We've got aluminium plants asking for a driverless, battery-powered cart that carries 3 t between stations, lifting the load off one stand and setting it on the next. Their own maintenance and automation people will commission it and keep it alive, so battery and wheels must come out with hand tools. The aisles are tight: it has to move straight, diagonally and sideways without turning round. We'd build about 20 a year.

The loads come on wide pallets that bridge the stands, with 550 mm clear underneath and 2.0 m between the legs. I want at least 30 mm of air going in empty and coming out laden. Keep it within 2.1 m long and 1.9 m wide over everything. The pallets bear on a flat area of up to 1600 x 1300 mm in their middle, with the load's centre as much as 100 mm off. Some use a fixture on four M20 x 1.5 screws, 1210 mm apart lengthwise and 600 mm across. It should do 25 m/min laden, cross 5 mm steps at the slab joints, finish a lift in 30 s and stop within 10 mm of its mark. The load must stay up if power fails. Plan on six hours between charges, driving half the time. The plants have 48 V, 50 A chargers, and it should charge at a dock by itself. Empty, stay under 1.5 t so their cranes can pick it up.

It's indoors, dry, with metal dust about and people walking past, so ISO 3691-4 applies. We're a steel fabrication and machining shop. There's no money for dies or moulds at this number, we stock only plain plate, and our tumbler takes nothing over 300 mm; longer edges get brushed by hand.

The designer's answer:

**Getting under a 550 mm stand**

The height decides almost everything. I set the lowered deck at 500 mm and give it 100 mm of stroke. The body ends at 410 mm. Above it come 25 mm so that fingers aren't crushed, 60 mm deck beams and 5 mm plate: 410 + 25 + 60 + 5 = 500. The deck's rim is only 25 mm deep, with its underside at 470 mm, so 60 mm stays open above the body. Scanners at the corners look out through that slot.

The pallets' 1600 x 1300 mm bearing area fits on a deck of 1800 x 1500 mm with its corners cut by 120 mm. The cut corners give the scanners their places.

**Wheels that can go sideways**

Two driven wheels on a fixed axle can't move sideways. Mecanum wheels can, but then they meet a slab joint with a small roller. On a 25 mm roller radius a 5 mm step needs about 0.75 of the wheel load as push; on a 125 mm wheel it needs 0.29. Four steered drives would work, with twice the motors. I take two steered drive wheels of 250 mm on one diagonal and two sprung twin-wheel casters on the other.

The push is hardest at a joint, where a drive wheel and a caster may climb together. With 12 kN on the one and 9 kN on the other, that is 0.29 x 12 + 0.33 x 9 = 6.5 kN, plus 0.8 kN of rolling drag. Each 2 kW motor gives 6.4 N m x 80 x 0.9 = 460 N m at the wheel, or 3.7 kN, so the pair gives 7.4 kN rated and twice that briefly. An off-centre load or a slanting joint draws on that reserve. At 25 m/min the wheel turns at 32 rpm and the motor at 2550, under its 3000.

A motor standing on the steering gear would reach 279 + 178 = 457 mm, through the top of the body. So it lies on the wheel's axis, with an 80:1 planetary gearbox inside the rim. When it steers, its tail sweeps about 252 mm, and the bulkhead stands 265 mm from the steering axis. The wheel is held on both sides: by the gearbox on one cheek, and by a stub axle in a 6208 bearing on the other.

Both cheeks hang from a 155-tooth gear under a crossed-roller bearing, which takes push, pull and tilt in 35 mm of height. Turning on the spot with 14 kN on a 90 mm tyre takes about 0.6 x 14,000 x 0.09 / 4 = 190 N m. A 400 W servo through 310:1 gives 1.27 x 310 x 0.87 = 340 N m. Steering runs to 120 degrees each way; switches trip at 122 and steel posts stop it at 127.

Because steering is limited, the motor leads need no slip rings. They lie as a flat spiral in a nylon drum and wind by about a third of a turn each way. The drum is printed in nylon powder, since 40 a year don't pay for a mould.

**Keeping four wheels on the floor**

On a rigid chassis one wheel would hang over a dip. Each drive unit therefore slides on two 40 mm shafts, with 10 mm of travel each way. Four springs, preloaded by 13 mm, and the unit's own weight put about 5 kN on each drive wheel of the empty cart. Springs alone would leave the payload to the casters, so two polyurethane buffers of 1 kN/mm bear after 1 mm. Laden, the cart sinks about 4 mm: 5 + 0.3 + 3 x 2.3 = 12 kN on each drive wheel. A load 100 mm off centre adds about 2 kN, and a 5 mm step under one wheel nearly 3 kN. That makes some 17 kN on a tyre rated at 1800 kg, or 17.7 kN.

**Raising the deck evenly**

A single central ram would leave 29.4 kN x 0.1 m = 2.9 kN m of tilt to its guides. Four screw jacks need shafts between them, through bays full of wheels and switchgear. Four hydraulic rams need only 8 mm hoses, and they stand 199 mm from the wheel axes, so the load takes a short way to the floor.

Payload and an estimated 350 kg of deck make 33 kN. Four 50 mm pistons have 7854 mm², so this takes 4.2 MPa; the relief opens at 6.3. With the load 100 mm off, the heaviest ram needs about 10.1 kN, or 5.1 MPa. At 2.4 L/min the rise takes 20 s. Gear flow dividers keep the rams in step, to about 3 mm over the stroke. Counterbalance valves on each ram hold the deck without power, and a hand pump moves it. Four guide posts take the side loads. Each has 1 mm of play in one short bush, so that a slightly uneven deck doesn't jam.

**Steelwork for twenty a year**

The chassis is sawn box tube and laser-cut plate, MAG welded. Its two 20 mm S355 wheel plates carry drive units, casters and rams. Welding distorts, so the seats of rams, post bushes and drive units are milled afterwards.

The deck has four cross beams of 100 x 60 x 6 mm between side beams. If 3 t stand on the two fixing points of one beam, the moment is 14.7 kN x 0.315 m = 4.6 kN m, or about 150 MPa in S355, and 200 at the bosses' holes. Tread plates are plain 5 mm sheet with tears embossed on the turret press; whether you have the punch and die for it is still to be asked. Covers are 2 mm sheet, cut, folded and powder coated. Panels, hatches and corner covers are too long for the tumbler, so their cut edges get a 0.3 mm brushed break. Wheel rims, axles and guides are turned; gears are hobbed. Motors, gearboxes, bearings, casters, rams, pump, battery and controls are bought.

**Power, leads and stopping**

The battery is 51.2 V, 120 Ah: 6.1 kWh, of which I use 5.5. Controls take up to 370 W, and driving half the time about 250 W on average, which gives nearly 9 h. Two copper bars on the side take 50 A at the dock, and are live only when the cart sees the station. A partition keeps oil away from the switchgear, and both fans blow in through filters; how soon metal dust clogs them is to be tested.

Two safety scanners on opposite corners, contact strips on all four sides and four stop buttons drop both main contactors and the drives' torque. The wheel brakes give 2 x 640 / 0.125 = 10.2 kN. The laden cart has 365 J at full speed and its two traction rotors about 110 J, so it stops in about 47 mm once the brakes bite.

**Building and servicing it**

Drive units are built on the bench, lifted in from below and bolted from above; then come casters, rams, pump, the wired electrical plate, drives, battery and covers. The deck goes on last. The battery slides out through the rear hatch, and stop screws catch it after 280 mm. Once its leads are off, a drive unit drops out after eight M12 screws, reached through holes in the top cover. For a tyre, the bearing cheek is unscrewed from below and drawn off sideways with a puller. Pins, which the model still lacks, go through the guide posts and prop the raised deck.

**Check against the brief**

- Payload 3 t, 100 mm off centre: met by the figures above for rams and deck beams. For the tyres it isn't shown: 17 of 17.7 kN rests on the buffers' nominal stiffness, which must be measured before the tyre is settled. A test at 1.1 times the load follows.
- Air under the stand: met, 49 mm going in and about 45 mm coming out. The hand pendant must not lie on the deck then.
- Size: as drawn, 1896 mm over the bumpers and 1690 mm over the lifting eyes, which leaves 155 mm to each leg; to be checked again with the lower scanners and the new lifting points.
- Load area and fixture points: met, the latter at 1210 x 600 mm.
- Sideways and diagonal travel, 25 m/min: met.
- 5 mm steps: push just met by the motors' rated 7.4 kN against 7.3; an off-centre load needs about 8, which only their brief peak of 14.7 gives; the ride is to be tested.
- Lift in 30 s, held without power: met, 20 s.
- Stopping within 10 mm of the mark: to be tested.
- Six hours: met by calculation; rolling drag is assumed, so to be tested.
- 48 V charging at a dock: met on the cart's side. Whether the plants' chargers can be set to the battery's 58 V must be asked, and the dock's own contacts have yet to be designed.
- Under 1.5 t: not shown, as the estimate of 1.2 to 1.4 t comes too near. All masses must be added up before release, and the cart weighed with its spreader beam.
- Hand tools for battery and wheels: met, but the 70 kg battery needs a lift table, and the cart must be raised for the wheels.
- ISO 3691-4: missed as it stands. The safety scanners look out about 430 mm above the floor, over anyone lying there, and the contact strips' 20 mm can't stop the cart from full speed. It needs a lower pair of scanners before release, standing out at two corners so that they see along the walls; the stop buttons there must make room. The 155 mm beside each leg is under the standard's 500 mm, so the stations must be laid out as hazard zones.

Some weak spots remain. Empty, the brakes are stronger than the tyres' grip, so an emergency stop can slide and flatten them. The safety relay must let the drives slow the cart before it drops power and brakes. The lifting eyes are pulled across their threads, which could drop the cart. Before release they must give way to M24 swivel lifting points rated for side pull, any two of which can carry the cart, under a spreader beam that keeps the slings off the deck's edges. The width over them must be worked out again, and so must the stop of the control door, which now opens against an eye. The model has none of these changes yet: it still has the old lifting eyes, door stop and stop buttons, and lacks the lower scanners and the spreader beam. Brushing the long edges depends on the hand that does it. So each one must be checked before coating, and brushed again where it's still sharp.

design.py (build123d, millimetres) builds the pieces and their assembly, and ends with product, the parts list, where each made piece names the folder of its shop programs. Its other words: bodies: what moves as one, the first standing still; joins: how the copies of a body hold; joints: a tree, each at 0 in the pose drawn; stops: copies that meet at the end of a range; couples: gears, screws, belts and cables; rolls: how it runs on the floor; springs: their two ends; cables: drawn only; order: each copy with the way it comes from, and how far; show: about six seconds of the product at work; along: threaded on before the wire is fixed; bends: pressed aside as the other moves; carries: the load of its use; yearly: how many are made in a year; spec: the ratings, loads, sizes and flows of such a product; drives: what moves each axis; tools: tool points with their payload. Part 1 of 5:

FILE: design.py
"""3 t trackless transfer cart: two sprung drive-and-steer units, two casters and a hydraulic lifting deck.

The front is +x, the control side +y, the charging side -y. What sits on a wall is drawn in that wall's frame:
X along it, Y up from the floor, Z outward from its face.
"""

import math

from build123d import *


# ---------------------------------------------------------------- main sizes
HALF_L, HALF_W, CORNER = 900, 750, 120
UNDERSIDE, BODY_TOP, DECK_TOP, STROKE = 50, 410, 500, 100
WHEEL_X, WHEEL_Y = 550, 425  # steering and caster axes
STEER_RANGE, SPRING_TRAVEL = 120, 10
RAM_X, RAM_Y = 490, 615
GUIDE_X = 350  # guide posts, in line with the rams

# ---------------------------------------------------------------- covers
SHEET, SEAM = 2, 1
EDGE_BREAK = 0.3  # brushed on the cut edges of what is too large to tumble, before coating
RELIEF_L, SCREW_HOLE = 12, 15  # the longest edge of a bend relief, and the largest hole that a screw's head covers
FLANGE, FLANGE_SCREW = 51, 38
SIDE_HALF, END_HALF = 700, 550
WING, WING_SCREW, WING_ROWS = 79, 63, (75, 228, 381)
FACET = CORNER / math.sqrt(2)
NOTCH_HALF, NOTCH_LOW = 53, 367
FACE_ROW = 228
CHARGING_SCREWS, CONTROL_SCREWS, END_SCREWS = (-311, 262), (-285, 240), (-396, 396)
SIDE_TOP_SCREWS, END_TOP_SCREWS = (-680, 680), (-530, 530)
COVER_SCREW, SIDE_COVER_SCREWS, END_COVER_SCREWS = 64, (-670, -300, -270, 270, 300, 670), (-520, -200, 200, 520)
COVER_NOTCH, COVER_HOLES, COVER_HOLE_ROW = 110, (298, 574, 590), 654
HATCH_LOW, HATCH_HIGH, HATCH_EDGE = 110, 347, 12
END_HATCH, SIDE_HATCH = (-345, 345), (-260, 185)
HATCH_ROWS = (HATCH_LOW + HATCH_EDGE, HATCH_HIGH - HATCH_EDGE)
END_PULLS, SIDE_PULLS, PULL_STUDS = [(-213, 251), (213, 251)], [(-35, 251)], (-48, 48)
VENT_U, VENT_V, VENT_SLOT, VENT_PITCH, VENT_ROWS = 421, 180, (217, 12), 25, 8
HORN_VENT, HORN_SLOT, HORN_PITCH, HORN_ROWS = (-172, 206), (100, 8), 16.5, 6
EYE_U, EYE_V, EYE_PLATE, EYE_SCREWS = 497, 343, (120, 100, 5), (46, 38)
BLANK_AT, BLANK = (-613, 216), (104, 150)
SERVICE_AT, SERVICE, PLATE_EDGE = (619, 186), (142, 120), 9
INLET_AT, INLET_STUDS = (603, 238), (-40, 40)
CHARGE_AT, CHARGE_WINDOW, CHARGE_PAD, CHARGE_BACK = (-502, 156), (228, 98), (224, 94, 15), -18
BAR, BAR_ROWS, BAR_SCREWS, PAD_SCREWS = (130, 20, 6), (-19, 19), (-45, 45), (90, 22)
DOCK_SENSORS = [(-592, 255), (-418, 255)]
STOP_FRAME_U, STOP_FRAME_V, STOP_SCREWS = (-65, 65), (87, 300), [(u, v) for u in (-54, 54) for v in (99, 288)]
STOP_WINDOW, STOP_DEPTH, STOP_V, LAMP_V = ((-36, 36), (116, 278)), 35, 233, 153
AERIAL_S, AERIAL_V = 30, 150
SHELF, BRACKET_T, BRACKET_BACK, BRACKET_FRONT, SCANNER_N = 368, 3, -51, 34, 2
NARROW_HOOD, WIDE_HOOD = (66, 442, 88), (100, 450, 78)  # the hood's width and top, and the shelf's width
SHELF_SLOT, SHELF_SLOT_AT = (24, 6), (34, 10)  # beside each navigation scanner
BRACKET_SCREWS, SCANNER_SCREWS = [(-18, -38), (18, -38)], [(-18, 16), (18, 16)]
DOOR_U, DOOR_V, DOOR_WINDOW, DOOR_DEPTH = (-254, 191), (108, 354), ((-220, 124), (129, 334)), 30
DOOR_OPENING = ((-251, 180), (120, 343))
HINGE_U, HINGE_N, HINGE_ROWS, HINGE_SCREWS, DOOR_SWING = -256, 6.5, (152, 306), (12, 11), 156
LOCK_AT, SCREEN_AT, SCREEN_STUDS = (156, 228), (-103, 232), (94, 69)
GREEN_BUTTONS, RED_BUTTON, PENDANT_SOCKET = [(30, 270), (84, 193)], (30, 193), (84, 270)
PANEL_HOLE = 22.3  # IEC 60947-5-1 mounting hole
BUMPER_V, BUMPER_CAP, SIDE_BUMPER, END_BUMPER = 67, 20, 1350, 1050
SIDE_BUMPER_SCREWS, END_BUMPER_SCREWS = (-600, -200, 200, 600), (-480, -200, 200, 480)

# ---------------------------------------------------------------- deck
TREAD, TEAR, TEAR_HIGH, TEAR_PITCH = 5, (28, 7), 1, 42
TEAR_EDGE, TEAR_GAP = 4, 8  # the plate that stays flat between a tear and an edge, or a hole
DECK_FRAME, TEAR_TOP = DECK_TOP - TREAD, DECK_TOP + TEAR_HIGH
RIM_W, RIM_T, SKIN_SEAM, SCREW_INSET = 90, 25, 255, 60
FIXING_X, FIXING_Y, FIXING_HOLE = 605, 300, 28
RIM_SCREWS, END_RIM_SCREWS, SEAM_SCREWS = (225, 285, 720), (-570, 0, 570), (-16, 16)
FINGER_GAP = 25  # ISO 13854: what stays open between the lowered deck's beams and the covers
PAD_Z = BODY_TOP + FINGER_GAP
BEAM_H = DECK_FRAME - PAD_Z
SIDE_BEAM, CROSS_BEAM, SIDE_BEAM_L = (90, BEAM_H, 5), (100, BEAM_H, 6), 1440  # width, height, wall
STRINGER, MIDDLE_STRINGER, STRINGER_ROWS = (50, RIM_T, 3), (50, 50, 3), range(-450, 451, 150)
FIXING_BOSS, BOSS_D, WELD_GROOVE = (32, 30), 50, 4
PAD_FLOOR, PAD_HOLE, PAD_SINK = 20.5, 19, 30  # the lift pad leaves its rod 1.5 mm of play each way
SOCKET_BORE, SOCKET_SINK = (40, 32), (20, 13)  # diameter and depth: H7 for a guide post, and for its screw's head
PENDANT_AT, PENDANT_TURN, KEY_AT, KEY_TURN = (38, 632), -77, (95, 620), 100

# ---------------------------------------------------------------- chassis
FRAME_LOW, FRAME_TOP = 52, BODY_TOP - SHEET
TOP_RAIL, SILL, POST = (40, 80, 6), (30, 50, 3), (50, 50, 6)  # height, depth, wall
PLATE_Z, PLATE_T = FRAME_TOP - TOP_RAIL[0], 20  # wheel plates
PLATE_TOP, SILL_TOP = PLATE_Z + PLATE_T, FRAME_LOW + SILL[0]
PLATE_X, PLATE_Y = HALF_L - SHEET - TOP_RAIL[1], HALF_W - SHEET - TOP_RAIL[1]
SILL_X, SILL_Y = HALF_L - SHEET - SILL[1], HALF_W - SHEET - SILL[1]
SIDE_POST, END_POST = HALF_L - CORNER - WING_SCREW, HALF_W - CORNER - WING_SCREW
BAY, BULKHEAD_T, CHANNEL, WEB_T, FLOOR_Z, FLOOR_T, STILE_T, TIE_T = 275, 10, 144, 6, 54, 6, 10, 8
CHANNEL_X, FLOOR_TOP = BAY + BULKHEAD_T, FLOOR_Z + FLOOR_T
CHANNEL_L, STILE_Y = SILL_X - CHANNEL_X, HALF_W - SHEET - STILE_T
SLIDE, SLIDE_END, SLIDE_Y, SLIDE_SCREWS = (50, 30, 5), 896, 100, (400, 788)  # rails under battery and drive tray
SLIDE_TOP = SILL_TOP + SLIDE[1]
WEB_MIDDLE, WEB_HOLES, FLARE, BATTERY_STOP = (FRAME_LOW + PLATE_Z) / 2, (420, 550, 680), (28, 180, 20), 765  # the flare's length, height and angle
WINDOW, PARTITION_Y, PARTITION_T = ((-110, 110), (130, 345)), -190, 3
RISER, LANE_Z, SWITCH_WAY = (770, 620), PLATE_TOP + 10, (558, 344)  # cables: up in each corner, along under the top cover, through the bulkheads
LOW_LANE, HIGH_LANE, LANE_NOTCH = PLATE_TOP + 6, PLATE_TOP + 15, (125, 180)
FLOOR_WAY, SIDE_WAY, PARTITION_WAY = (0, 86), (660, 225), (150, 372)
HOSE_WAYS, WEB_WAY = [(-RAM_Y, 152), (-225, 255)], (335, FLOOR_WAY[1])  # to the rams on the charging side, and to those on the control side
GROMMET_D, CABLE_D, TWIST_D, RIVET_NUT = 16, 44, 210, (7, 12)
LID_SEAM = BAY + BULKHEAD_T / 2
FAN_AT, FAN_SCREWS = (570, 190), 52.5  # 120 mm fan, 105 mm hole square
FAN_GRILLE = [(9, 112), (27, 100), (45, 70)]  # height from the middle and length of each slot
CASTER_H, CASTER_PAD, CASTER_BOLTS, TRAIL, CASTER_R = 265, (220, 210, 20), (90, 85), 60, 100
RAM_SCREWS, VALVE_BLOCK, VALVE_CAPS = (45, 30), ((-22, 42), (-16, 16)), [(-6, 0), (26, 0)]
RAM_SEAT, SEAT_DEPTH, SEAT_R = ((300, 554), (RAM_Y - 47, RAM_Y + 47)), 2, 10  # for a ram and a post's bush, milled after welding
SEAT_Z = PLATE_TOP - SEAT_DEPTH
POST_BUSH, POST_FLANGE, POST_PCD, POST_BUSH_LOW = (41, 50), (90, 8), 74, 352  # bore and outside; diameter and height
HOUSING_D, HOUSING_L, HOUSING_FLANGE, HOUSING_PCD, BUSH_L, BUSH_FLANGE = 64, 97, 11, 82, 40, 5  # guides of the suspension
HOUSING_SEAT, BUSH_BORE, FLOATING_PLAY = (104, 1), 40.08, 0.4  # the spot face under a housing; one guide locates, the other has so much more play
WASHER_D, COLLAR_D, WASHER_T = 50, 72, 10
POST_LOW = POST_BUSH_LOW - STROKE
LIFT_SWITCHES = (POST_LOW - WASHER_T + 3, POST_LOW + STROKE - 3)  # each sees a post's collar for the last 3 mm

# ---------------------------------------------------------------- drive unit
WHEEL_R, TYRE_W, RIM_D, HUB_PCD = 125, 90, 210, 72
TYRE_RING, TYRE_RING_PCD = (218, 180, 3), 195
CHEEK_IN, CHEEK_T, CHEEK_SCREWS, CHEEK_DOWELS = 52, 20, (-100, -45, 45, 100), (-72, 72)
GEARBOX_PCD, MOTOR_PCD, MOTOR_PILOT = 132, 145, 110  # 130 mm servo flange
DRIVE_RATIO, STEER_RATIO = 80, 60
MODULE, GEAR_TEETH, PINION_TEETH, BACKLASH = 2, 155, 30, 0.12
GEAR_Z, GEAR_FACE, RACE_Z, RACE_H = 254, 20, 276, 35
RACE_BORE, RACE_SPLIT, RACE_D, INNER_PCD, OUTER_PCD = 160, 224, 295, 184, 270
EAR, EAR_SCREWS = (80, 124, 25), (-113, -92, 92, 113)  # the bearing cheek's ears: from, to and height
CABLE_HOLE, CABLE_SLOT = (0, -63), (56, 20)  # the motor's leads pass the steering gear side by side
DRUM_CLAMP, COIL_CLAMP, CLAMP_SCREWS, CLAMP_AXIS = (-12, -40, 319), (-70, -135), (-28, 28), 6  # and are clamped on the drum and on the wheel plate
HUB_R, DRUM_R, DRUM_WALL, DRUM_FLOOR, DRUM_TOP = 39, 99, 3, 341, 378  # the drum in which they lie
FLOAT_Z, FLOAT_T, UPPER_T, LAND_H = 308, 20, 17, 4
UNIT_SEAT, LAND_PLAY = (100, 140, 40), 2  # round each shaft under the wheel plate: length, width and corner radius, faced after welding
FLOAT_TOP, UPPER_Z = FLOAT_Z + FLOAT_T, PLATE_Z + SEAT_DEPTH - UPPER_T
HOUSING_Z = FLOAT_TOP - HOUSING_SEAT[1]
SHAFT_X, SHAFT_PILOT, SHAFT_FLANGE, SHAFT_PCD = 210, 42, (80, 12), 62
SPRING_AT, UNIT_SCREWS = (195, 92), (30, 50)  # the screws stand round each shaft
CUP_D, CUP_LOW, CUP_FLOOR, CUP_HOLE, SEAT_T = 62, 241, 8, 18, 5
SPRING_D, SPRING_WIRE, SPRING_COILS, SPRING_FREE = 50, 8, 7, 112  # 13 mm of preload stands each drive wheel of the empty cart on the floor with 5 kN
# With 3 t the cart sinks 4 mm on its buffers and sprung casters: each drive wheel then carries 12 kN and each caster 9.3 kN
BUFFER, BUFFER_Y = (50, 39), 156  # 1 mm short of the wheel plate while the cart is empty
SPRING_Z = CUP_LOW + CUP_FLOOR
SPRING_L = UPPER_Z - SEAT_T - SPRING_Z
PINION_ANGLE, PINION_Z, PINION_FACE = 72, 252, 36
CENTRES = MODULE * (GEAR_TEETH + PINION_TEETH) / 2
MOUNT_Z, MOUNT_WEB, MOUNT_X, MOUNT_Y, LEG = 236, 12, 60, (-38, 42), (38, -22)
MOUNT_SCREWS, STEER_PCD = [(x, y) for x in (-50, 50) for y in (-7, 27)], 70
DOG_W, DOG_Y, DOG_T, DOG_SCREWS = 30, (-174, -80), 10, [(0, -92), (0, -142)]
STEER_TRIP, SWITCH_R, STEER_STOP, STOP_R, STOP_D = 122, 168, 127, 172, 25  # where the dog trips a switch, and where it meets a post

# ---------------------------------------------------------------- hydraulics and electrics
PACK_AT, PACK_FEET, PACK_Z = (0, -500), (120, 90), 80
DIVIDERS, DIVIDER_FEET, DIVIDER_PORTS = [(110, -310), (-110, -310)], (90, 55), (-75, -25, 25, 75)  # for the pistons, and for the rod sides
HORN_AT, HORN_FEET = (-172, -640), (-52, 52)
BATTERY, BATTERY_DRAW = (490, 280, 230), 280  # length, width and height, and how far it comes out with its stop screws in
SPACERS, ELECTRIC_Z, TRAY_T = [(-235, -160), (235, -160), (-235, 175), (235, 400), (-235, 650), (215, 620)], 75, 4
DIN_ROWS, DIN_SCREWS = (450, 560), (-195, 195)
BOARD_AT, BOARD, BOARD_SCREWS, BOARD_POST = (140, 340), (140, 90, 1.6), (64, 39), 10
BOARD_INPUTS, BOARD_OUTPUTS = [(-42, 35), (10, 35)], [(x, -35) for x in range(-49, 50, 14)]
# Length, width, height and terminals of the screwed-down units
UNITS = {
    "Main fuse": (110, 40, 40, [(-34, 0), (34, 0)]),
    "Isolator": (100, 70, 55, [(-38, -15), (38, -22), (38, 0), (38, 22)]),
    "Contactor": (100, 60, 65, [(-36, -10), (36, -10), (-12, 18), (12, 18)]),
    "Precharge unit": (100, 50, 35, [(-41, -10), (41, -10), (-41, 10)]),
    "Distribution block": (170, 90, 40, [(x, y) for y in (25, -25) for x in range(-72, 73, 18)]),
    "Low voltage disconnect": (90, 60, 40, [(-30, 15), (30, 15), (-30, -15), (0, -15), (30, -15)]),
    "Converter": (140, 90, 45, [(-58, -30), (-58, 0), (-58, 30)]),
    "Vehicle controller": (170, 120, 55, [(x, 46) for x in (-45, -15, 15, 45)]),
    "Traction drive": (200, 120, 60, [(-82, y) for y in range(-36, 37, 18)] + [(82, y) for y in range(-48, 49, 16)]),
    "Steering drive": (130, 90, 40, [(x, y) for x in (-50, 50) for y in range(-30, 31, 20)]),
}
# The contactors: first main, second main, pump, dock, inlet
ON_PLATE = [("Main fuse", -130, 630), ("Isolator", 20, 630), *[("Contactor", *at) for at in ((-30, 105), (120, 105), (140, -100), (-140, -100), (0, -100))],
            ("Precharge unit", -60, -5), ("Distribution block", 140, -5), ("Low voltage disconnect", -155, 105), ("Converter", 150, 225), ("Vehicle controller", -105, 270)]
ON_TRAY = [("Traction drive", 660, 70), ("Traction drive", 660, -70), ("Steering drive", 450, 47), ("Steering drive", 450, -47)]
# Length, width, height and terminals of the units on the top-hat rails
CLIPPED = {
    "PLC": (150, 90, 70, [(-55, 32), (-25, 32), (40, -32), (55, -32), (-55, -32)]),
    "Safety relay": (80, 90, 100, [(x, y) for y in (32, -32) for x in range(-30, 31, 12)]),
    "Edge evaluator": (45, 90, 100, [(x, y) for y in (32, -32) for x in (-14, 0, 14)]),
    "Ethernet switch": (55, 90, 85, [(x, y) for y in (32, -32) for x in (-18, -6, 6, 18)]),
    "Router": (70, 90, 85, [(-20, 32), (20, 32), (-20, -32), (20, -32)]),
    "Terminal strip": (260, 60, 45, [(x, y) for y in (15, -15) for x in range(-120, 121, 10)]),
    "Circuit protector": (70, 70, 85, [(0, -24)] + [(x, y) for y in (18, 29) for x in range(-24, 25, 16)]),
    "Speed monitor": (45, 70, 100, [(x, y) for y in (24, -24) for x in (-10, 10)]),
}
ON_RAILS = [("PLC", -135, 0), ("Safety relay", -15, 0), ("Edge evaluator", 52, 0), ("Ethernet switch", 106, 0), ("Router", 172, 0),
            ("Terminal strip", -64, 1), ("Circuit protector", 105, 1), ("Speed monitor", 166, 1)]

# ---------------------------------------------------------------- threads and modelling aids
PITCH = {3: 0.5, 4: 0.7, 5: 0.8, 6: 1, 8: 1.25, 10: 1.5, 12: 1.75, 16: 2, 20: 2.5, 24: 3}
CLEAR = {3: 3.4, 4: 4.5, 5: 5.5, 6: 6.6, 8: 9, 10: 11, 12: 13.5, 16: 17.5, 24: 26}
UP, DOWN, EAST, WEST, NORTH, SOUTH = (0, 0, 1), (0, 0, -1), (1, 0, 0), (-1, 0, 0), (0, 1, 0), (0, -1, 0)
ADD, CUT, STANDING = Mode.ADD, Mode.SUBTRACT, (Align.CENTER, Align.CENTER, Align.MIN)
SIDES, CENTRE, HALF_ROOT, LEAD_IN = (-1, 1), [(0, 0)], math.sqrt(0.5), 0.5


def span(size, middle=0):
    return (middle - size / 2, middle + size / 2)


def four(x, y, about=(0, 0)):
    return [(about[0] + i * x, about[1] + j * y) for i in SIDES for j in SIDES]


def polar(r, angle):
    return (r * math.cos(math.radians(angle)), r * math.sin(math.radians(angle)))


def ring(d, count, start=0, about=(0, 0)):
    return [(about[0] + x, about[1] + y) for x, y in (polar(d / 2, start + k * 360 / count) for k in range(count))]


def turned(spots, angle):
    return [tuple(Vector(*p).rotate(Axis.Z, angle))[:2] for p in spots]


def patch(xs, ys, r=0, mode=ADD):
    """A rectangle in the open sketch."""
    with Locations((sum(xs) / 2, sum(ys) / 2)):
        size = (xs[1] - xs[0], ys[1] - ys[0])
        RectangleRounded(*size, r, mode=mode) if r else Rectangle(*size, mode=mode)


def pierce(d, spots):
    """Round holes in the open sketch."""
    with Locations(*spots):
        Circle(d / 2, mode=CUT)


def slots(at, size, pitch, rows):
    """A field of vent slots in the open sketch."""
    with Locations(at), GridLocations(0, pitch, 1, rows):
        SlotOverall(*size, mode=CUT)


def block(xs, ys, zs, r=0, mode=ADD):
    """A block in the open part, its upright corners rounded by r."""
    with BuildSketch(Plane.XY.offset(zs[0])) as plan:
        patch(xs, ys, r)
    extrude(plan.sketch, zs[1] - zs[0], mode=mode)


def facing(spots, z, way):
    return [Plane((*p, z)[:3], z_dir=way) for p in spots]


def rods(d, length, spots=CENTRE, z=0, way=UP, mode=ADD):
    with Locations(*facing(spots, z, way)):
        Cylinder(d / 2, length, align=STANDING, mode=mode)


def holes(d, depth, spots=CENTRE, z=0, way=DOWN):
    rods(d, depth, spots, z, way, CUT)


def drilled(d, depth, spots=CENTRE, z=0, way=DOWN):
    """Blind holes that end in the drill's point."""
    holes(d, depth, spots, z, way)
    with Locations(*[p.offset(depth) for p in facing(spots, z, way)]):
        Cone(d / 2, 0, 0.3 * d, align=STANDING, mode=CUT)


def core(size):
    """The tap drill."""
    return round(size - PITCH[size], 1)


def tapped(size, depth, spots=CENTRE, z=0, way=DOWN):
    """Blind threads, drilled three pitches deeper."""
    holes(size, depth, spots, z, way)
    drilled(core(size), depth + 3 * PITCH[size], spots, z, way)


def sunk(size, spots, z, hole, way=DOWN):
    """Countersinks for ISO 10642 heads."""
    r = 1.12 * size
    with Locations(*facing(spots, z, way)):
        Cone(r, hole / 2, r - hole / 2, align=STANDING, mode=CUT)


def eased(d, spots=CENTRE, z=0, way=DOWN):
    """Lead-in chamfers at the mouths of bores."""
    with Locations(*facing(spots, z, way)):
        Cone(d / 2 + LEAD_IN, d / 2, LEAD_IN, align=STANDING, mode=CUT)


def lathe(*outline, mode=ADD):
    """Revolves (radius, z) or (radius, z, chamfer) corners about Z, into the open part."""
    with BuildSketch(Plane.XZ) as half:
        Polygon(*[p[:2] for p in outline], align=None)
        for p in outline:
            if len(p) == 3:
                chamfer(half.vertices().sort_by_distance((p[0], p[1], 0))[0], p[2])
    revolve(half.sketch, Axis.Z, mode=mode)


def folded(path, t, plane):
    """The section of a sheet whose outer face follows path and turns left at each bend; the inside radius is t."""
    outer = [Vector(*p) for p in path]
    left = [Vector(a.Y - b.Y, b.X - a.X).normalized() for a, b in zip(outer, outer[1:])]
    inner = [p + (m + n) * (t / (1 + m.dot(n))) for p, m, n in zip(outer, left[:1] + left, left + left[-1:])]
    with BuildSketch(plane) as section:
        Polygon(*outer, *inner[::-1], align=None)
        for corners, r in ((outer, 2 * t), (inner, t)):
            fillet([section.vertices().sort_by_distance(c)[0] for c in corners[1:-1]], r)
    return section.sketch


def deburred(blank, hidden=lambda edge: False):
    """A sheet or tube with the cut edges of both faces broken; screw holes, bend reliefs and hidden edges are drawn as cut."""
    with BuildPart() as part:
        add(blank)
        beside = {}
        for face in part.faces():
            for edge in face.edges().filter_by(lambda edge: edge.length > (math.pi * SCREW_HOLE if edge.is_closed else RELIEF_L) and not hidden(edge)):
                beside.setdefault(edge, []).append(face.normal_at(edge @ 0.5))
        chamfer([edge for edge, (a, b) in beside.items() if a.dot(b) < HALF_ROOT], EDGE_BREAK)
    return part.part


def tube(length, section):
    """Box tube along X, centred, into the open part: its sizes along Y and Z, and its wall."""
    y, z, wall = section
    with BuildSketch(Plane.YZ) as end:
        RectangleRounded(y, z, 1.5 * wall)
        RectangleRounded(y - 2 * wall, z - 2 * wall, 0.5 * wall, mode=CUT)
    extrude(end.sketch, length / 2, both=True)


def octagon(x, y, cut):
    return [(cut - x, -y), (x - cut, -y), (x, cut - y), (x, y - cut), (x - cut, y), (cut - x, y), (-x, y - cut), (-x, cut - y)]


def on_wing(side, s, d):
    """(X, Z) in a corner's frame of the place s along a wing and d behind its face."""
    return (side * (FACET + (s - d) * HALF_ROOT), -(s + d) * HALF_ROOT)


def feet(name, x=0, y=0):
    return [(x + side * (UNITS[name][0] / 2 + 6), y) for side in SIDES]


def unit_screws(x=0, y=0):
    return [p for side in SIDES for p in four(*UNIT_SCREWS, (x + side * SHAFT_X, y))]


# ================================================================ chassis
RAM_SEATS = [(tuple(x - WHEEL_X for x in RAM_SEAT[0]), tuple(sorted(side * y for y in RAM_SEAT[1]))) for side in SIDES]
BUSH_HOLES, RAM_HOLES = ([(x - WHEEL_X, side * RAM_Y) for side in SIDES] for x in (GUIDE_X, RAM_X))
BUSH_THREADS, RAM_THREADS = [p for at in BUSH_HOLES for p in ring(POST_PCD, 4, 45, at)], [p for at in RAM_HOLES for p in four(*RAM_SCREWS, at)]
CLAMP_THREADS, TIE_HOLES = [(COIL_CLAMP[0] + x, WHEEL_Y + COIL_CLAMP[1]) for x in CLAMP_SCREWS], four(150, 200) + four(120, 530)
FLANGE_WAYS, FLANGE_WAY_D = [(side * SHAFT_X, WHEEL_Y) for side in SIDES], SHAFT_FLANGE[0] + 4


def make_wheel_plate():
    """Carries a drive unit at +Y, a caster at -Y, and two rams with their guides."""
    with BuildPart() as part:
        with BuildSketch() as plan:
            patch((CHANNEL_X - WHEEL_X, PLATE_X - WHEEL_X), (-PLATE_Y, PLATE_Y))
            chamfer(plan.vertices().group_by(Axis.X)[-1], 44)
            patch((-190, 190), (-125, 125), 30, CUT)
            pierce(24, [(SLIDE_SCREWS[1] - WHEEL_X, side * SLIDE_Y) for side in SIDES])
            pierce(62, RAM_HOLES)
            for x, y in RAM_HOLES:
                patch((x, x + VALVE_BLOCK[0][1] + 2), (y + VALVE_BLOCK[1][0] - 2, y + VALVE_BLOCK[1][1] + 2), 4, CUT)
            pierce(10, RAM_THREADS)
            pierce(POST_BUSH[1], BUSH_HOLES)
            pierce(8, BUSH_THREADS)
            pierce(CABLE_D, [(RISER[0] - WHEEL_X, side * RISER[1]) for side in SIDES])
            pierce(TWIST_D, [(0, WHEEL_Y)])
            pierce(4, CLAMP_THREADS)
            pierce(CLEAR[8], TIE_HOLES)
            pierce(FLANGE_WAY_D, FLANGE_WAYS)
            pierce(CLEAR[12], unit_screws(0, WHEEL_Y))
        extrude(amount=PLATE_T)
        for seat in RAM_SEATS:
            block(*seat, (PLATE_T - SEAT_DEPTH, PLATE_T), SEAT_R, CUT)
        for x, y in FLANGE_WAYS:
            block(span(UNIT_SEAT[0], x), span(UNIT_SEAT[1], y), (0, SEAT_DEPTH), UNIT_SEAT[2], CUT)
    return part.part


def make_bulkhead():
    """Its ends reach over the sills to the stiles, and shut the bay off from the wheel wells. The rear one is the battery's end stop."""
    with BuildPart() as part:
        with BuildSketch():
            patch((-SILL_Y, SILL_Y), (FRAME_LOW, SILL_TOP))
            patch((-STILE_Y, STILE_Y), (SILL_TOP, PLATE_Z))
            patch((-PLATE_Y, PLATE_Y), (PLATE_Z, FRAME_TOP))
            patch(*WINDOW, 15, CUT)
            for side in SIDES:
                patch(sorted(side * y for y in LANE_NOTCH), (PLATE_TOP, FRAME_TOP), mode=CUT)
            pierce(CABLE_D, [FLOOR_WAY, *HOSE_WAYS, *[(side * y, z) for y, z in (SWITCH_WAY, SIDE_WAY) for side in SIDES]])
            for row, long in FAN_GRILLE:
                with Locations(*[(FAN_AT[0], FAN_AT[1] + side * row) for side in SIDES]):
                    SlotOverall(long, BULKHEAD_T, mode=CUT)
            pierce(4, four(FAN_SCREWS, FAN_SCREWS, FAN_AT))
            pierce(12, [(-RAM_Y, z) for z in LIFT_SWITCHES])
        extrude(amount=BULKHEAD_T)
    return deburred(part.part)


def channel_web():
    """Its face at Z = 0 guides the battery, and its flared end leads it in. Turned over, it fits the other side."""
    long, high, angle = FLARE
    bend = Vector(SILL_X + 8, 0)
    with BuildPart() as part:
        with BuildSketch():
            patch((CHANNEL_X, SILL_X), span(PLATE_Z - FRAME_LOW))
            pierce(90, [(x, 0) for x in WEB_HOLES])
            pierce(CABLE_D, [(WEB_WAY[0], side * (WEB_MIDDLE - WEB_WAY[1])) for side in SIDES])
            pierce(8, [(BATTERY_STOP, 0)])
        extrude(amount=WEB_T)
        extrude(folded([(SILL_X, 0), bend, bend + polar(long, angle)], WEB_T, Plane.XZ), high / 2, both=True)
    return part.part


def make_channel_web():
    return deburred(channel_web())


def make_partition():
    """Keeps the oil away from the switchgear."""
    with BuildPart() as part:
        with BuildSketch():
            patch(span(2 * BAY), (FLOOR_TOP, FRAME_TOP))
            pierce(CABLE_D, [(side * PARTITION_WAY[0], PARTITION_WAY[1]) for side in SIDES])
        extrude(amount=-PARTITION_T)
    return part.part


def make_bay_floor():
    with BuildPart() as part:
        with BuildSketch():
            Rectangle(2 * BAY, 2 * SILL_Y)
            pierce(6, four(*PACK_FEET, PACK_AT) + [p for at in DIVIDERS for p in four(*DIVIDER_FEET, at)] + SPACERS)
            pierce(6, [(HORN_AT[0] + x, HORN_AT[1]) for x in HORN_FEET])
        extrude(amount=FLOOR_T)
    return part.part


def make_channel_floor():
    with BuildPart() as part:
        with BuildSketch():
            Rectangle(CHANNEL_L, 2 * CHANNEL)
            pierce(12, [(-200, 0), (200, 0)])
        extrude(amount=FLOOR_T)
    return part.part


def make_slide_rail():
    """From the bulkhead, over the sill, to the hatch."""
    with BuildPart() as part:
        tube(SLIDE_END - CHANNEL_X, SLIDE)
        holes(6, SLIDE[2], [(x - (CHANNEL_X + SLIDE_END) / 2, 0) for x in SLIDE_SCREWS], SLIDE[1] / 2)
    return part.part


def top_rail(post, flange_screws, cover_screws, face_screws):
    high, deep, wall = TOP_RAIL
    with BuildPart() as part:
        tube(2 * post + POST[0], TOP_RAIL)
        rows = [(u, FLANGE_SCREW) for u in (-post, post, *flange_screws)] + [(u, COVER_SCREW) for u in cover_screws]
        holes(6, wall, [(u, high / 2, deep / 2 + SHEET - n) for u, n in rows], way=SOUTH)
        holes(6, wall, [(u, v - PLATE_Z - high / 2) for u, v in [(-post, WING_ROWS[2]), (post, WING_ROWS[2]), *face_screws]], deep / 2)
    return part.part


def make_side_rail():
    eyes = [(side * EYE_U + k * EYE_SCREWS[0], EYE_V + EYE_SCREWS[1]) for side in SIDES for k in SIDES]
    return top_rail(SIDE_POST, SIDE_TOP_SCREWS + CHARGING_SCREWS + CONTROL_SCREWS, SIDE_COVER_SCREWS, eyes)


def make_end_rail():
    return top_rail(END_POST, END_TOP_SCREWS + END_SCREWS, END_COVER_SCREWS, [])


def sill(post, screws):
    with BuildPart() as part:
        tube(2 * post - POST[0], SILL)
        holes(RIVET_NUT[0], SILL[2], [(u, 0) for u in screws], SILL[1] / 2)
        holes(10, SILL[1], z=SILL[1] / 2)
    return part.part


def make_side_sill():
    return sill(SIDE_POST, SIDE_BUMPER_SCREWS)


def make_end_sill():
    return sill(END_POST, END_BUMPER_SCREWS)


def make_corner_post():
    with BuildPart() as part:
        tube(PLATE_Z - FRAME_LOW, POST)
        holes(6, POST[2], [(v - (PLATE_Z + FRAME_LOW) / 2, 0) for v in WING_ROWS[:2]], POST[1] / 2)
    return deburred(part.part)


def make_corner_tie():
    """Joins the two posts of a corner; the upper one carries the scanner."""
    s = WING_SCREW - POST[0] / 2
    edge = [(s, 44), (s, 10), (0, 10)]
    with BuildPart() as part:
        with BuildSketch():
            Polygon(*[on_wing(1, *p) for p in edge], *[on_wing(-1, *p) for p in edge[::-1]], align=None)
            pierce(CLEAR[5], BRACKET_SCREWS)
        extrude(amount=TIE_T)
    return part.part


STILE_SCREWS = (SIDE_HATCH[0] + HATCH_EDGE - CHARGING_SCREWS[0], CHARGING_SCREWS[1] - SIDE_HATCH[1] + HATCH_EDGE)


def make_hatch_stile():
    """Stands behind a hatch's edge; its origin is under the hatch screws."""
    with BuildPart() as part:
        with BuildSketch():
            patch((-15, 105), (SILL_TOP, PLATE_Z))
            pierce(5, [(0, v) for v in HATCH_ROWS] + [(u, FACE_ROW) for u in STILE_SCREWS])
        extrude(amount=STILE_T / 2, both=True)
    return part.part


DOOR_STILE = 24


def door_stile(us):
    """Stands beside the door, across a bulkhead's end; its origin is under the panel's screw."""
    with BuildPart() as part:
        with BuildSketch():
            patch(us, (SILL_TOP, PLATE_Z))
            pierce(5, [(0, FACE_ROW)])
        extrude(amount=STILE_T / 2, both=True)
    return part.part


def make_door_stile():
    return door_stile(span(DOOR_STILE))


def make_lock_stile():
    return door_stile((-DOOR_STILE / 2, CHANNEL_X + 3 - CONTROL_SCREWS[1]))


EYE_BOSS = (120, 75, 50)


def make_eye_boss():
    """Its origin is the eye's axis, on its face."""
    with BuildPart() as part:
        block(span(EYE_BOSS[0]), (PLATE_Z - EYE_V - EYE_BOSS[1], PLATE_Z - EYE_V), (-EYE_BOSS[2], 0))
        holes(24, EYE_BOSS[2])
        tapped(6, 14, [(side * EYE_SCREWS[0], -EYE_SCREWS[1]) for side in SIDES])
    return part.part


def make_charging_bracket():
    with BuildPart() as part:
        with BuildSketch():
            patch(span(250, CHARGE_AT[0]), (SILL_TOP, 280))
            patch(span(124, CHARGE_AT[0]), span(74, CHARGE_AT[1]), 10, CUT)  # clear of the live screws
            pierce(CLEAR[4], four(*PAD_SCREWS, CHARGE_AT))
            pierce(18, DOCK_SENSORS)
        extrude(amount=FLOOR_T)
    return part.part


PEDESTAL, PEDESTAL_L = (120, 120, 8), PLATE_Z - CASTER_H - CASTER_PAD[2]


def tube_plug(section):
    """Its cap lies on the tube's end, at Z = 0."""
    x, y, wall = section
    with BuildPart() as part:
        block(span(x), span(y), (0, 3), 1.5 * wall)
        block(span(x - 2 * wall), span(y - 2 * wall), (-12, 0), wall)
        block(span(x - 2 * wall - 4), span(y - 2 * wall - 4), (-12, 0), wall, CUT)
    return part.part


def make_rail_plug():
    return tube_plug(TOP_RAIL)


def make_beam_plug():
    return tube_plug(SIDE_BEAM)


def make_caster_pedestal():
    with BuildPart() as part:
        tube(PEDESTAL_L, PEDESTAL)
    return part.part


def make_caster_pad():
    with BuildPart() as part:
        with BuildSketch():
            RectangleRounded(*CASTER_PAD[:2], 15)
            pierce(12, four(*CASTER_BOLTS))
            pierce(40, CENTRE)
        extrude(amount=CASTER_PAD[2])
    return part.part


# ================================================================ deck
SIDE_RIM, END_RIM, CORNER_RIM, MITRE = HALF_L - CORNER, HALF_W - CORNER, FACET, 22.5
CROSS_L = 2 * RAM_Y - SIDE_BEAM[0]
STRINGER_BAYS = {"Middle stringer": span(2 * SKIN_SEAM - CROSS_BEAM[0]),
                 "Inner stringer": (SKIN_SEAM + CROSS_BEAM[0] / 2, FIXING_X - CROSS_BEAM[0] / 2),
                 "Outer stringer": (FIXING_X + CROSS_BEAM[0] / 2, HALF_L - RIM_W)}


def rim_bar(half, screws):
    """A mitred flat bar; its outer edge lies on the X axis."""
    short = half - RIM_W * math.tan(math.radians(MITRE))
    with BuildPart() as part:
        with BuildSketch():
            Polygon((-half, 0), (half, 0), (short, RIM_W), (-short, RIM_W), align=None)
        extrude(amount=RIM_T)
        if screws:
            tapped(6, 14, [(x, SCREW_INSET) for x in screws], RIM_T)
    return part.part


def make_side_rim():
    return rim_bar(SIDE_RIM, [side * x for side in SIDES for x in RIM_SCREWS])


def make_end_rim():
    return rim_bar(END_RIM, END_RIM_SCREWS)


def make_corner_rim():
    return rim_bar(CORNER_RIM, [])


def boss_seats(d, spots, z, way, wall):
    """Holes in one wall of a beam, grooved for the bosses' welds, which are dressed flush."""
    holes(d, wall, spots, z, way)
    with Locations(*facing(spots, z, way)):
        Cone(d / 2 + WELD_GROOVE, d / 2, WELD_GROOVE, align=STANDING, mode=CUT)


def make_side_beam():
    with BuildPart() as part:
        tube(SIDE_BEAM_L, SIDE_BEAM)
        for side in SIDES:
            boss_seats(BOSS_D, [(i * x, 0) for i in SIDES for x in (GUIDE_X, RAM_X)], side * BEAM_H / 2, (0, 0, -side), SIDE_BEAM[2])
    return part.part


def make_seam_beam():
    with BuildPart() as part:
        tube(CROSS_L, CROSS_BEAM)
        holes(6, CROSS_BEAM[2], [(0, y) for y in SEAM_SCREWS], CROSS_BEAM[1] / 2)
    return part.part


def make_fixing_beam():
    with BuildPart() as part:
        tube(CROSS_L, CROSS_BEAM)
        boss_seats(FIXING_BOSS[0], [(side * FIXING_Y, 0) for side in SIDES], BEAM_H / 2, DOWN, CROSS_BEAM[2])
    return part.part


def make_fixing_boss():
    """An M20 x 1.5 point for load fixtures, along X."""
    with BuildPart() as part:
        rods(*FIXING_BOSS, [(-FIXING_BOSS[1] / 2, 0, 0)], way=EAST)
        holes(20, FIXING_BOSS[1], [(-FIXING_BOSS[1] / 2, 0, 0)], way=EAST)
    return part.part


def stringer(name, section=STRINGER):
    with BuildPart() as part:
        tube(STRINGER_BAYS[name][1] - STRINGER_BAYS[name][0], section)
    return part.part


def make_middle_stringer():
    return stringer("Middle stringer", MIDDLE_STRINGER)


def make_inner_stringer():
    return stringer("Inner stringer")


def make_outer_stringer():
    return stringer("Outer stringer")


def make_lift_pad():
    """Welded through the side beam, over a ram."""
    with BuildPart() as part:
        lathe((PAD_HOLE / 2, 0, 0.5), (BOSS_D / 2, 0), (BOSS_D / 2, BEAM_H), (PAD_SINK / 2, BEAM_H, 0.5), (PAD_SINK / 2, PAD_FLOOR), (PAD_HOLE / 2, PAD_FLOOR))
    return part.part


def make_post_socket():
    """Welded through the side beam; all four are then bored in one set-up."""
    with BuildPart() as part:
        rods(BOSS_D, BEAM_H)
        holes(CLEAR[12], BEAM_H, way=UP)
        holes(*SOCKET_SINK, z=BEAM_H)
        holes(*SOCKET_BORE, way=UP)
        eased(SOCKET_BORE[0], way=UP)
    return part.part


# Each tread plate: its outline, screws and fixing holes, with X across the cart and Y toward the plate's outer end
INSIDE_SEAM, OUTSIDE_SEAM, SKIN_HOLE, SKIN_SINK = SKIN_SEAM - SEAM / 2, SKIN_SEAM + SEAM / 2, 8.2, 2.24 * 6
MIDDLE_SKIN = ([(-HALF_W, -INSIDE_SEAM), (HALF_W, -INSIDE_SEAM), (HALF_W, INSIDE_SEAM), (-HALF_W, INSIDE_SEAM)],
               four(HALF_W - SCREW_INSET, RIM_SCREWS[0]) + [(0, side * (SKIN_SEAM + SEAM_SCREWS[0])) for side in SIDES], [])
END_SKIN = ([(-HALF_W, OUTSIDE_SEAM), (HALF_W, OUTSIDE_SEAM), (HALF_W, SIDE_RIM), (END_RIM, HALF_L), (-END_RIM, HALF_L), (-HALF_W, SIDE_RIM)],
            [(side * (HALF_W - SCREW_INSET), y) for side in SIDES for y in RIM_SCREWS[1:]] + [(x, HALF_L - SCREW_INSET) for x in END_RIM_SCREWS]
            + [(0, SKIN_SEAM + SEAM_SCREWS[1])], [(side * FIXING_Y, FIXING_X) for side in SIDES])


def tears(outline, screws, fixings):
    """x, y and angle of each tear: two crossed grids, which stop short of the edges and holes."""
    r, edges = TEAR[1] / 2, list(zip(outline, outline[1:] + outline[:1]))
    openings = [(p, SKIN_SINK / 2) for p in screws] + [(p, FIXING_HOLE / 2) for p in fixings]

    def clear(x, y):
        return (all(((b[0] - a[0]) * (y - a[1]) - (b[1] - a[1]) * (x - a[0])) / math.dist(a, b) > r + TEAR_EDGE for a, b in edges)
                and all(math.dist((x, y), p) > hole + r + TEAR_GAP for p, hole in openings))

    def spine(x, y, angle):
        return [(x + u, y + v) for u, v in (polar(k * (TEAR[0] / 2 - r) / 2, angle) for k in range(-2, 3))]

    spots = [((i + shift) * TEAR_PITCH, (j + shift) * TEAR_PITCH, angle) for shift, angle in ((0, 45), (0.5, -45)) for j in range(-22, 22) for i in range(-18, 18)]
    return [tear for tear in spots if all(clear(*p) for p in spine(*tear))]


def tread_plate(outline, screws, fixings):
    # Rolled tear plate, DIN 59220, is not among the shop's stock: the tears are embossed in plain plate, round-ended and hollow
    # The plate's own weight flattens 12 mm of bow, and 160 N on its middle screws another 10
    with BuildPart() as plain:
        with BuildSketch():
            Polygon(*outline, align=None)
            pierce(SKIN_HOLE, screws)
            if fixings:
                pierce(FIXING_HOLE, fixings)
        extrude(amount=TREAD)
        sunk(6, screws, TREAD, SKIN_HOLE)
    with BuildPart() as tear:
        with BuildSketch():
            SlotOverall(*TEAR)
        extrude(amount=TEAR_HIGH, taper=45)
    foot, *crown = tear.faces().sort_by(Axis.Z)
    under, *edges, top = deburred(plain.part).faces().sort_by(Axis.Z)
    faces = list(edges)
    for face, z in ((under, 0), (top, TREAD)):
        pattern = [Location((x, y, z), angle) for x, y, angle in tears(outline, screws, fixings)]
        faces.append(Face(face.outer_wire(), [*face.inner_wires(), *[at * foot.outer_wire() for at in pattern]]))
        faces += [at * side for at in pattern for side in crown]
    with BuildPart() as part:
        add(Solid(Shell(faces)), clean=False)
    return part.part


def make_middle_tread_plate():
    return tread_plate(*MIDDLE_SKIN)


def make_end_tread_plate():
    return tread_plate(*END_SKIN)


def make_deck_plug():
    with BuildPart() as part:
        lathe((0, -8), (10, -8, 1), (10, 0), (13, 0), (13, 1.5), (0, 1.5))
        block(span(12), span(2), (0, 1.5), mode=CUT)
    return part.part


# ================================================================ covers
def plate_screws(at, size):
    return four(size[0] / 2 - PLATE_EDGE, size[1] / 2 - PLATE_EDGE, at)


def hatch_screws(hatch):
    return [(u, v) for u in (hatch[0] + HATCH_EDGE, hatch[1] - HATCH_EDGE) for v in HATCH_ROWS]


def panel(half, top_screws, face_screws, bumper_screws, openings):
    """A wall panel with its top flange, less the sketch of its openings."""
    with BuildPart() as part:
        extrude(folded([(BODY_TOP, -FLANGE), (BODY_TOP, 0), (UNDERSIDE, 0)], SHEET, Plane.YZ), half, both=True)
        holes(CLEAR[6], SHEET, [(u, BODY_TOP, -FLANGE_SCREW) for u in top_screws + face_screws], way=SOUTH)
        holes(CLEAR[5], SHEET, [(u, FACE_ROW) for u in face_screws] + [(u, BUMPER_V) for u in bumper_screws])
        holes(10, SHEET, [(0, BUMPER_V)])
        extrude(openings, -SHEET, mode=CUT)
    return part.part


def rounds(d, spots):
    with Locations(*spots):
        Circle(d / 2)


def vent_openings(*middles):
    with Locations(*[(u, VENT_V) for u in middles]), GridLocations(0, VENT_PITCH, 1, VENT_ROWS):
        SlotOverall(*VENT_SLOT)


def eye_openings():
    for side in SIDES:
        rounds(CLEAR[24], [(side * EYE_U, EYE_V)])
        rounds(CLEAR[6], four(*EYE_SCREWS, (side * EYE_U, EYE_V)))


def hatch_opening(hatch):
    patch((hatch[0] - SEAM, hatch[1] + SEAM), (HATCH_LOW - SEAM, HATCH_HIGH + SEAM), 4)


def plate_opening(at, size):
    patch(span(size[0] - 36, at[0]), span(size[1] - 36, at[1]), 5)
    rounds(CLEAR[5], plate_screws(at, size))


def charging_panel():
    with BuildSketch() as openings:
        eye_openings()
        vent_openings(VENT_U)
        hatch_opening(SIDE_HATCH)
        plate_opening(SERVICE_AT, SERVICE)
        patch(span(CHARGE_WINDOW[0], CHARGE_AT[0]), span(CHARGE_WINDOW[1], CHARGE_AT[1]), 1)
        rounds(16, DOCK_SENSORS)
    return panel(SIDE_HALF, SIDE_TOP_SCREWS, CHARGING_SCREWS, SIDE_BUMPER_SCREWS, openings.sketch)


def make_charging_panel():
    return deburred(charging_panel())


def hinge_screws(side):
    return [(HINGE_U + side * HINGE_SCREWS[0], v + k * HINGE_SCREWS[1]) for v in HINGE_ROWS for k in SIDES]


def control_panel():
    with BuildSketch() as openings:
        eye_openings()
        vent_openings(-VENT_U, VENT_U)
        plate_opening(BLANK_AT, BLANK)
        patch(*DOOR_OPENING, 3)
        rounds(CLEAR[4], hinge_screws(-1))
        rounds(52, [INLET_AT])
        rounds(CLEAR[4], [(INLET_AT[0] + u, INLET_AT[1]) for u in INLET_STUDS])
    return panel(SIDE_HALF, SIDE_TOP_SCREWS, CONTROL_SCREWS, SIDE_BUMPER_SCREWS, openings.sketch)


def make_control_panel():
    return deburred(control_panel())


def end_panel():
    with BuildSketch() as openings:
        hatch_opening(END_HATCH)
    return panel(END_HALF, END_TOP_SCREWS, END_SCREWS, END_BUMPER_SCREWS, openings.sketch)


def make_end_panel():
    return deburred(end_panel())

def hatch_cover(hatch, pulls, vented):
    with BuildPart() as part:
        with BuildSketch():
            patch(hatch, (HATCH_LOW, HATCH_HIGH), 3)
            pierce(CLEAR[5], hatch_screws(hatch))
            for u, v in pulls:
                patch(span(82, u), span(40, v), 4, CUT)
                pierce(CLEAR[4], [(u + stud, v) for stud in PULL_STUDS])
            if vented:
                slots(HORN_VENT, HORN_SLOT, HORN_PITCH, HORN_ROWS)
        extrude(amount=-SHEET)
    return deburred(part.part)


def make_end_hatch():
    return hatch_cover(END_HATCH, END_PULLS, False)


def make_side_hatch():
    return hatch_cover(SIDE_HATCH, SIDE_PULLS, True)


def wing_spot(side, s, v, d=0):
    u, n = on_wing(side, s, d)
    return (u, v, n)


def corner_cover(aerial):
    """Three facets; each wing has a top flange that reaches to the scanner's notch."""
    bend, notch = 2 * SHEET, (FACET - NOTCH_HALF) * HALF_ROOT
    with BuildPart() as part:
        path = [on_wing(1, WING, 0), on_wing(1, 0, 0), on_wing(-1, 0, 0), on_wing(-1, WING, 0)]
        extrude(folded(path, SHEET, Plane.XZ.offset(-UNDERSIDE)), BODY_TOP - bend - 3 - UNDERSIDE, dir=NORTH)
        block(span(2 * FACET - 8), (NOTCH_LOW, FRAME_TOP - 0.3), (-SHEET, 0))
        block(span(2 * NOTCH_HALF), (NOTCH_LOW, BODY_TOP), (-SHEET, 0), mode=CUT)
        for side in SIDES:
            along, inward = Vector(side, 0, -1).normalized(), Vector(-side, 0, -1).normalized()
            root = Plane(wing_spot(side, bend, 0), x_dir=NORTH, z_dir=along * side)
            extrude(folded([(BODY_TOP, -10), (BODY_TOP, 0), (BODY_TOP - 10, 0)], SHEET, root), WING - bend, dir=along)
            with BuildSketch(Plane.XZ.offset(-FRAME_TOP)):
                flange = [(WING, bend), (WING, FLANGE), (FLANGE - 2 * notch, FLANGE), (-notch, notch), (-bend, bend)]
                Polygon(*[on_wing(side, *p) for p in flange][::-side], align=None)
            extrude(amount=SHEET, dir=NORTH)
            holes(CLEAR[6], SHEET, [wing_spot(side, WING_SCREW, v) for v in WING_ROWS], way=inward)
            holes(CLEAR[6], SHEET, [wing_spot(side, WING_SCREW, BODY_TOP, FLANGE_SCREW)], way=SOUTH)
            if aerial and side < 0:
                holes(CLEAR[6], SHEET, [wing_spot(side, AERIAL_S, AERIAL_V)], way=inward)
        block(*[(a - 4, b + 4) for a, b in STOP_WINDOW], (-SHEET, 0), 2, CUT)
        holes(CLEAR[5], SHEET, STOP_SCREWS)
    return part.part


def under_flange(edge):
    """Where a flange ends over the facet, at the notch."""
    return math.dist((abs(edge.center().X), edge.center().Y), (NOTCH_HALF, FRAME_TOP)) < SEAM


def make_corner_cover():
    return deburred(corner_cover(False), under_flange)


def make_aerial_corner_cover():
    return deburred(corner_cover(True), under_flange)


def recess(window, depth):
    """A folded tray behind a window, into the open part; its rim lies at Z = 0."""
    (x0, x1), (y0, y1) = [(a - SHEET, b + SHEET) for a, b in window]
    bend, gap = 2 * SHEET, SHEET + 0.3
    extrude(folded([(x0, 0), (x0, -depth), (x1, -depth), (x1, 0)], SHEET, Plane.XZ.offset(-y0 - bend)), y1 - y0 - 2 * bend, dir=NORTH)
    extrude(folded([(y0, 0), (y0, -depth), (y1, -depth), (y1, 0)], SHEET, Plane.YZ.offset(x0 + bend)), x1 - x0 - 2 * bend, dir=EAST)
    for x, y in ((x0, y0), (x1 - SHEET, y1 - SHEET)):
        block((x, x + SHEET), (y0 + gap, y1 - gap), (bend - depth, 0))
        block((x0 + gap, x1 - gap), (y, y + SHEET), (bend - depth, 0))


def make_stop_frame():
    with BuildPart() as part:
        with BuildSketch():
            patch(STOP_FRAME_U, STOP_FRAME_V, 3)
            patch(*STOP_WINDOW, mode=CUT)
            pierce(CLEAR[5], STOP_SCREWS)
        extrude(amount=SHEET)
    return part.part


def make_stop_tray():
    with BuildPart() as part:
        recess(STOP_WINDOW, STOP_DEPTH)
        holes(PANEL_HOLE, SHEET, [(0, STOP_V), (0, LAMP_V)], SHEET - STOP_DEPTH)
    return part.part


def make_door_frame():
    with BuildPart() as part:
        with BuildSketch():
            patch(DOOR_U, DOOR_V, 2)
            patch(*DOOR_WINDOW, mode=CUT)
            pierce(CLEAR[4], hinge_screws(1))
            pierce(19.3, [LOCK_AT])
        extrude(amount=SHEET)
    return deburred(part.part)


def make_door_tray():
    with BuildPart() as part:
        recess(DOOR_WINDOW, DOOR_DEPTH)
        block(span(174, SCREEN_AT[0]), span(124, SCREEN_AT[1]), (-DOOR_DEPTH, SHEET - DOOR_DEPTH), 2, CUT)
        holes(CLEAR[4], SHEET, four(*SCREEN_STUDS, SCREEN_AT), SHEET - DOOR_DEPTH)
        holes(PANEL_HOLE, SHEET, [*GREEN_BUTTONS, RED_BUTTON, PENDANT_SOCKET], SHEET - DOOR_DEPTH)
    return part.part


def cover_screws():
    return ([(x, side * (HALF_W - COVER_SCREW)) for side in SIDES for x in SIDE_COVER_SCREWS]
            + [(side * (HALF_L - COVER_SCREW), y) for side in SIDES for y in END_COVER_SCREWS])


def make_top_cover():
    """Over a wheel plate. Its slots let it be lifted and drawn out under the raised deck."""
    with BuildPart() as part:
        with BuildSketch():
            Polygon(*octagon(HALF_L - FLANGE - 2, HALF_W - FLANGE - 2, 94), align=None)
            patch((-HALF_L, LID_SEAM + SEAM / 2), span(2 * HALF_W), mode=CUT)
            for side in SIDES:
                patch(span(150, RAM_X), span(114, side * RAM_Y), 5, CUT)
                patch((0, RAM_X), span(POST_BUSH[1] + 4, side * RAM_Y), mode=CUT)
                pierce(8, [(x, side * COVER_HOLE_ROW) for x in COVER_HOLES])
                with Locations(Location((HALF_L - CORNER / 2, side * (HALF_W - CORNER / 2)), side * 45)):
                    RectangleRounded(2 * COVER_NOTCH, 2 * NOTCH_HALF, 5, mode=CUT)
            pierce(22, unit_screws(WHEEL_X, WHEEL_Y))  # to undo the drive unit with the deck in place
            pierce(CLEAR[6], cover_screws())
        extrude(amount=SHEET)
    return part.part


def make_bay_lid():
    """Over the switchgear and hydraulics; it slides out under the raised deck."""
    with BuildPart() as part:
        with BuildSketch():
            Rectangle(2 * LID_SEAM - SEAM, 2 * (HALF_W - FLANGE - 2))
            pierce(CLEAR[6], cover_screws())
        extrude(amount=SHEET)
    return part.part


def make_eye_plate():
    with BuildPart() as part:
        with BuildSketch():
            RectangleRounded(*EYE_PLATE[:2], 10)
            pierce(CLEAR[24], CENTRE)
            pierce(CLEAR[6], four(*EYE_SCREWS))
        extrude(amount=EYE_PLATE[2])
    return part.part


def blanking(size):
    with BuildPart() as part:
        with BuildSketch():
            RectangleRounded(*size, 3)
            pierce(CLEAR[5], plate_screws((0, 0), size))
        extrude(amount=SHEET)
    return part.part


def make_blanking_plate():
    return blanking(BLANK)


def make_service_plate():
    return blanking(SERVICE)


def scanner_bracket(hood, top, shelf):
    """Shelf, back and hood in one."""
    wide, narrow, cut = max(hood, shelf), min(hood, shelf), (top - BRACKET_T, top) if hood < shelf else (SHELF, SHELF + BRACKET_T)
    with BuildPart() as part:
        path = [(SHELF, BRACKET_FRONT), (SHELF, BRACKET_BACK), (top, BRACKET_BACK), (top, BRACKET_FRONT)]
        extrude(folded(path, BRACKET_T, Plane.YZ), wide / 2, both=True)
        for xs in ((-wide / 2, -narrow / 2), (narrow / 2, wide / 2)):
            block(xs, cut, (BRACKET_BACK + 20, BRACKET_FRONT), mode=CUT)
        fillet([e for e in part.edges().filter_by(Axis.Y) if e.center().Z > 0], 6)
        holes(CLEAR[5], BRACKET_T, [(u, SHELF, n) for u, n in BRACKET_SCREWS], way=NORTH)
        holes(CLEAR[4], BRACKET_T, [(u, SHELF, n) for u, n in SCANNER_SCREWS], way=NORTH)
        sunk(4, [(u, SHELF, n) for u, n in SCANNER_SCREWS], 0, CLEAR[4], NORTH)
        holes(GROMMET_D, BRACKET_T, [(0, LANE_Z)], BRACKET_BACK, UP)
        if hood < shelf:
            with BuildSketch(Plane.XZ.offset(-SHELF)), Locations(*[(side * SHELF_SLOT_AT[0], SHELF_SLOT_AT[1]) for side in SIDES]):
                SlotOverall(*SHELF_SLOT, rotation=90)
            extrude(amount=BRACKET_T, dir=NORTH, mode=CUT)
    return part.part


def make_narrow_scanner_bracket():
    return scanner_bracket(*NARROW_HOOD)


def make_wide_scanner_bracket():
    return scanner_bracket(*WIDE_HOOD)


PAD_BEVEL, PAD_THREAD = 8, 11
CHARGE_POST, CHARGE_THREAD, POST_HOLE = (16, 30), 14, 16.5  # diameter and length of the post behind each bar
LUG_T, LUG_L, LUG_D, LUG_Z, CONE_T = 2, 30, 8, CHARGE_PAD[2] - CHARGE_POST[1], 1.5


def make_charging_insulator():
    with BuildPart() as part:
        block(span(CHARGE_PAD[0]), span(CHARGE_PAD[1]), (0, CHARGE_PAD[2]))
        chamfer(part.edges().group_by(Axis.Z)[-1], PAD_BEVEL)
        holes(6, CHARGE_PAD[2], [(u, v) for u in BAR_SCREWS for v in BAR_ROWS], CHARGE_PAD[2])
        holes(POST_HOLE, CHARGE_PAD[2], [(0, v) for v in BAR_ROWS], CHARGE_PAD[2])
        tapped(4, PAD_THREAD, four(*PAD_SCREWS), 0, UP)
    return part.part


def make_charging_bar():
    spots = [(u, 0) for u in (0, *BAR_SCREWS)]
    with BuildPart() as part:
        block(span(BAR[0]), span(BAR[1]), (0, BAR[2]))
        holes(CLEAR[6], BAR[2], spots, BAR[2])
        sunk(6, spots, BAR[2], CLEAR[6])
    return part.part


def make_charging_post():
    """Screwed to the back of a bar, and free in the insulator: the current stays in copper, and no joint is clamped through plastic."""
    d, long = CHARGE_POST
    with BuildPart() as part:
        lathe((0, 0), (d / 2, 0, 0.5), (d / 2, long, 0.5), (0, long))
        holes(core(6), long, way=UP)
        holes(6, CHARGE_THREAD, way=UP)
        holes(6, CHARGE_THREAD, z=long)
    return part.part


def make_cable_lug():
    """Its barrel points along X."""
    with BuildPart() as part:
        with BuildSketch():
            Circle(7)
            patch((0, LUG_L - 14), span(LUG_D))
            pierce(6.4, CENTRE)
        extrude(amount=LUG_T)
        rods(LUG_D, 16, [(LUG_L, 0, LUG_D / 2 + 0.5)], way=WEST)
    return part.part


def make_conical_washer():
    """DIN 6796, 2 high when free; the screw presses it flat."""
    with BuildPart() as part:
        rods(14, CONE_T)
        holes(6.4, CONE_T, way=UP)
    return part.part


# ================================================================ drive unit: on the axle, Z points to the motor
CHEEK_OUT, CHEEK_TOP = CHEEK_IN + CHEEK_T, GEAR_Z - WHEEL_R
WEB, HUB_BORE, STUB_FLANGE = (-30, -15), 50, 8
MOTOR_END, BRAKE_END, ENCODER_END = 187, 225, 250
MOTOR_SCREWS, GEARBOX_SCREWS, HUB_SCREWS = ring(MOTOR_PCD, 4, 45), ring(GEARBOX_PCD, 8, 22.5), ring(HUB_PCD, 6)
TYRE_RING_SCREWS = ring(TYRE_RING_PCD, 6)
MOTOR_GLANDS = [(x, 83 if x % 16 else 96, 112) for x in range(-16, 17, 8)]  # brake, encoder and three phases
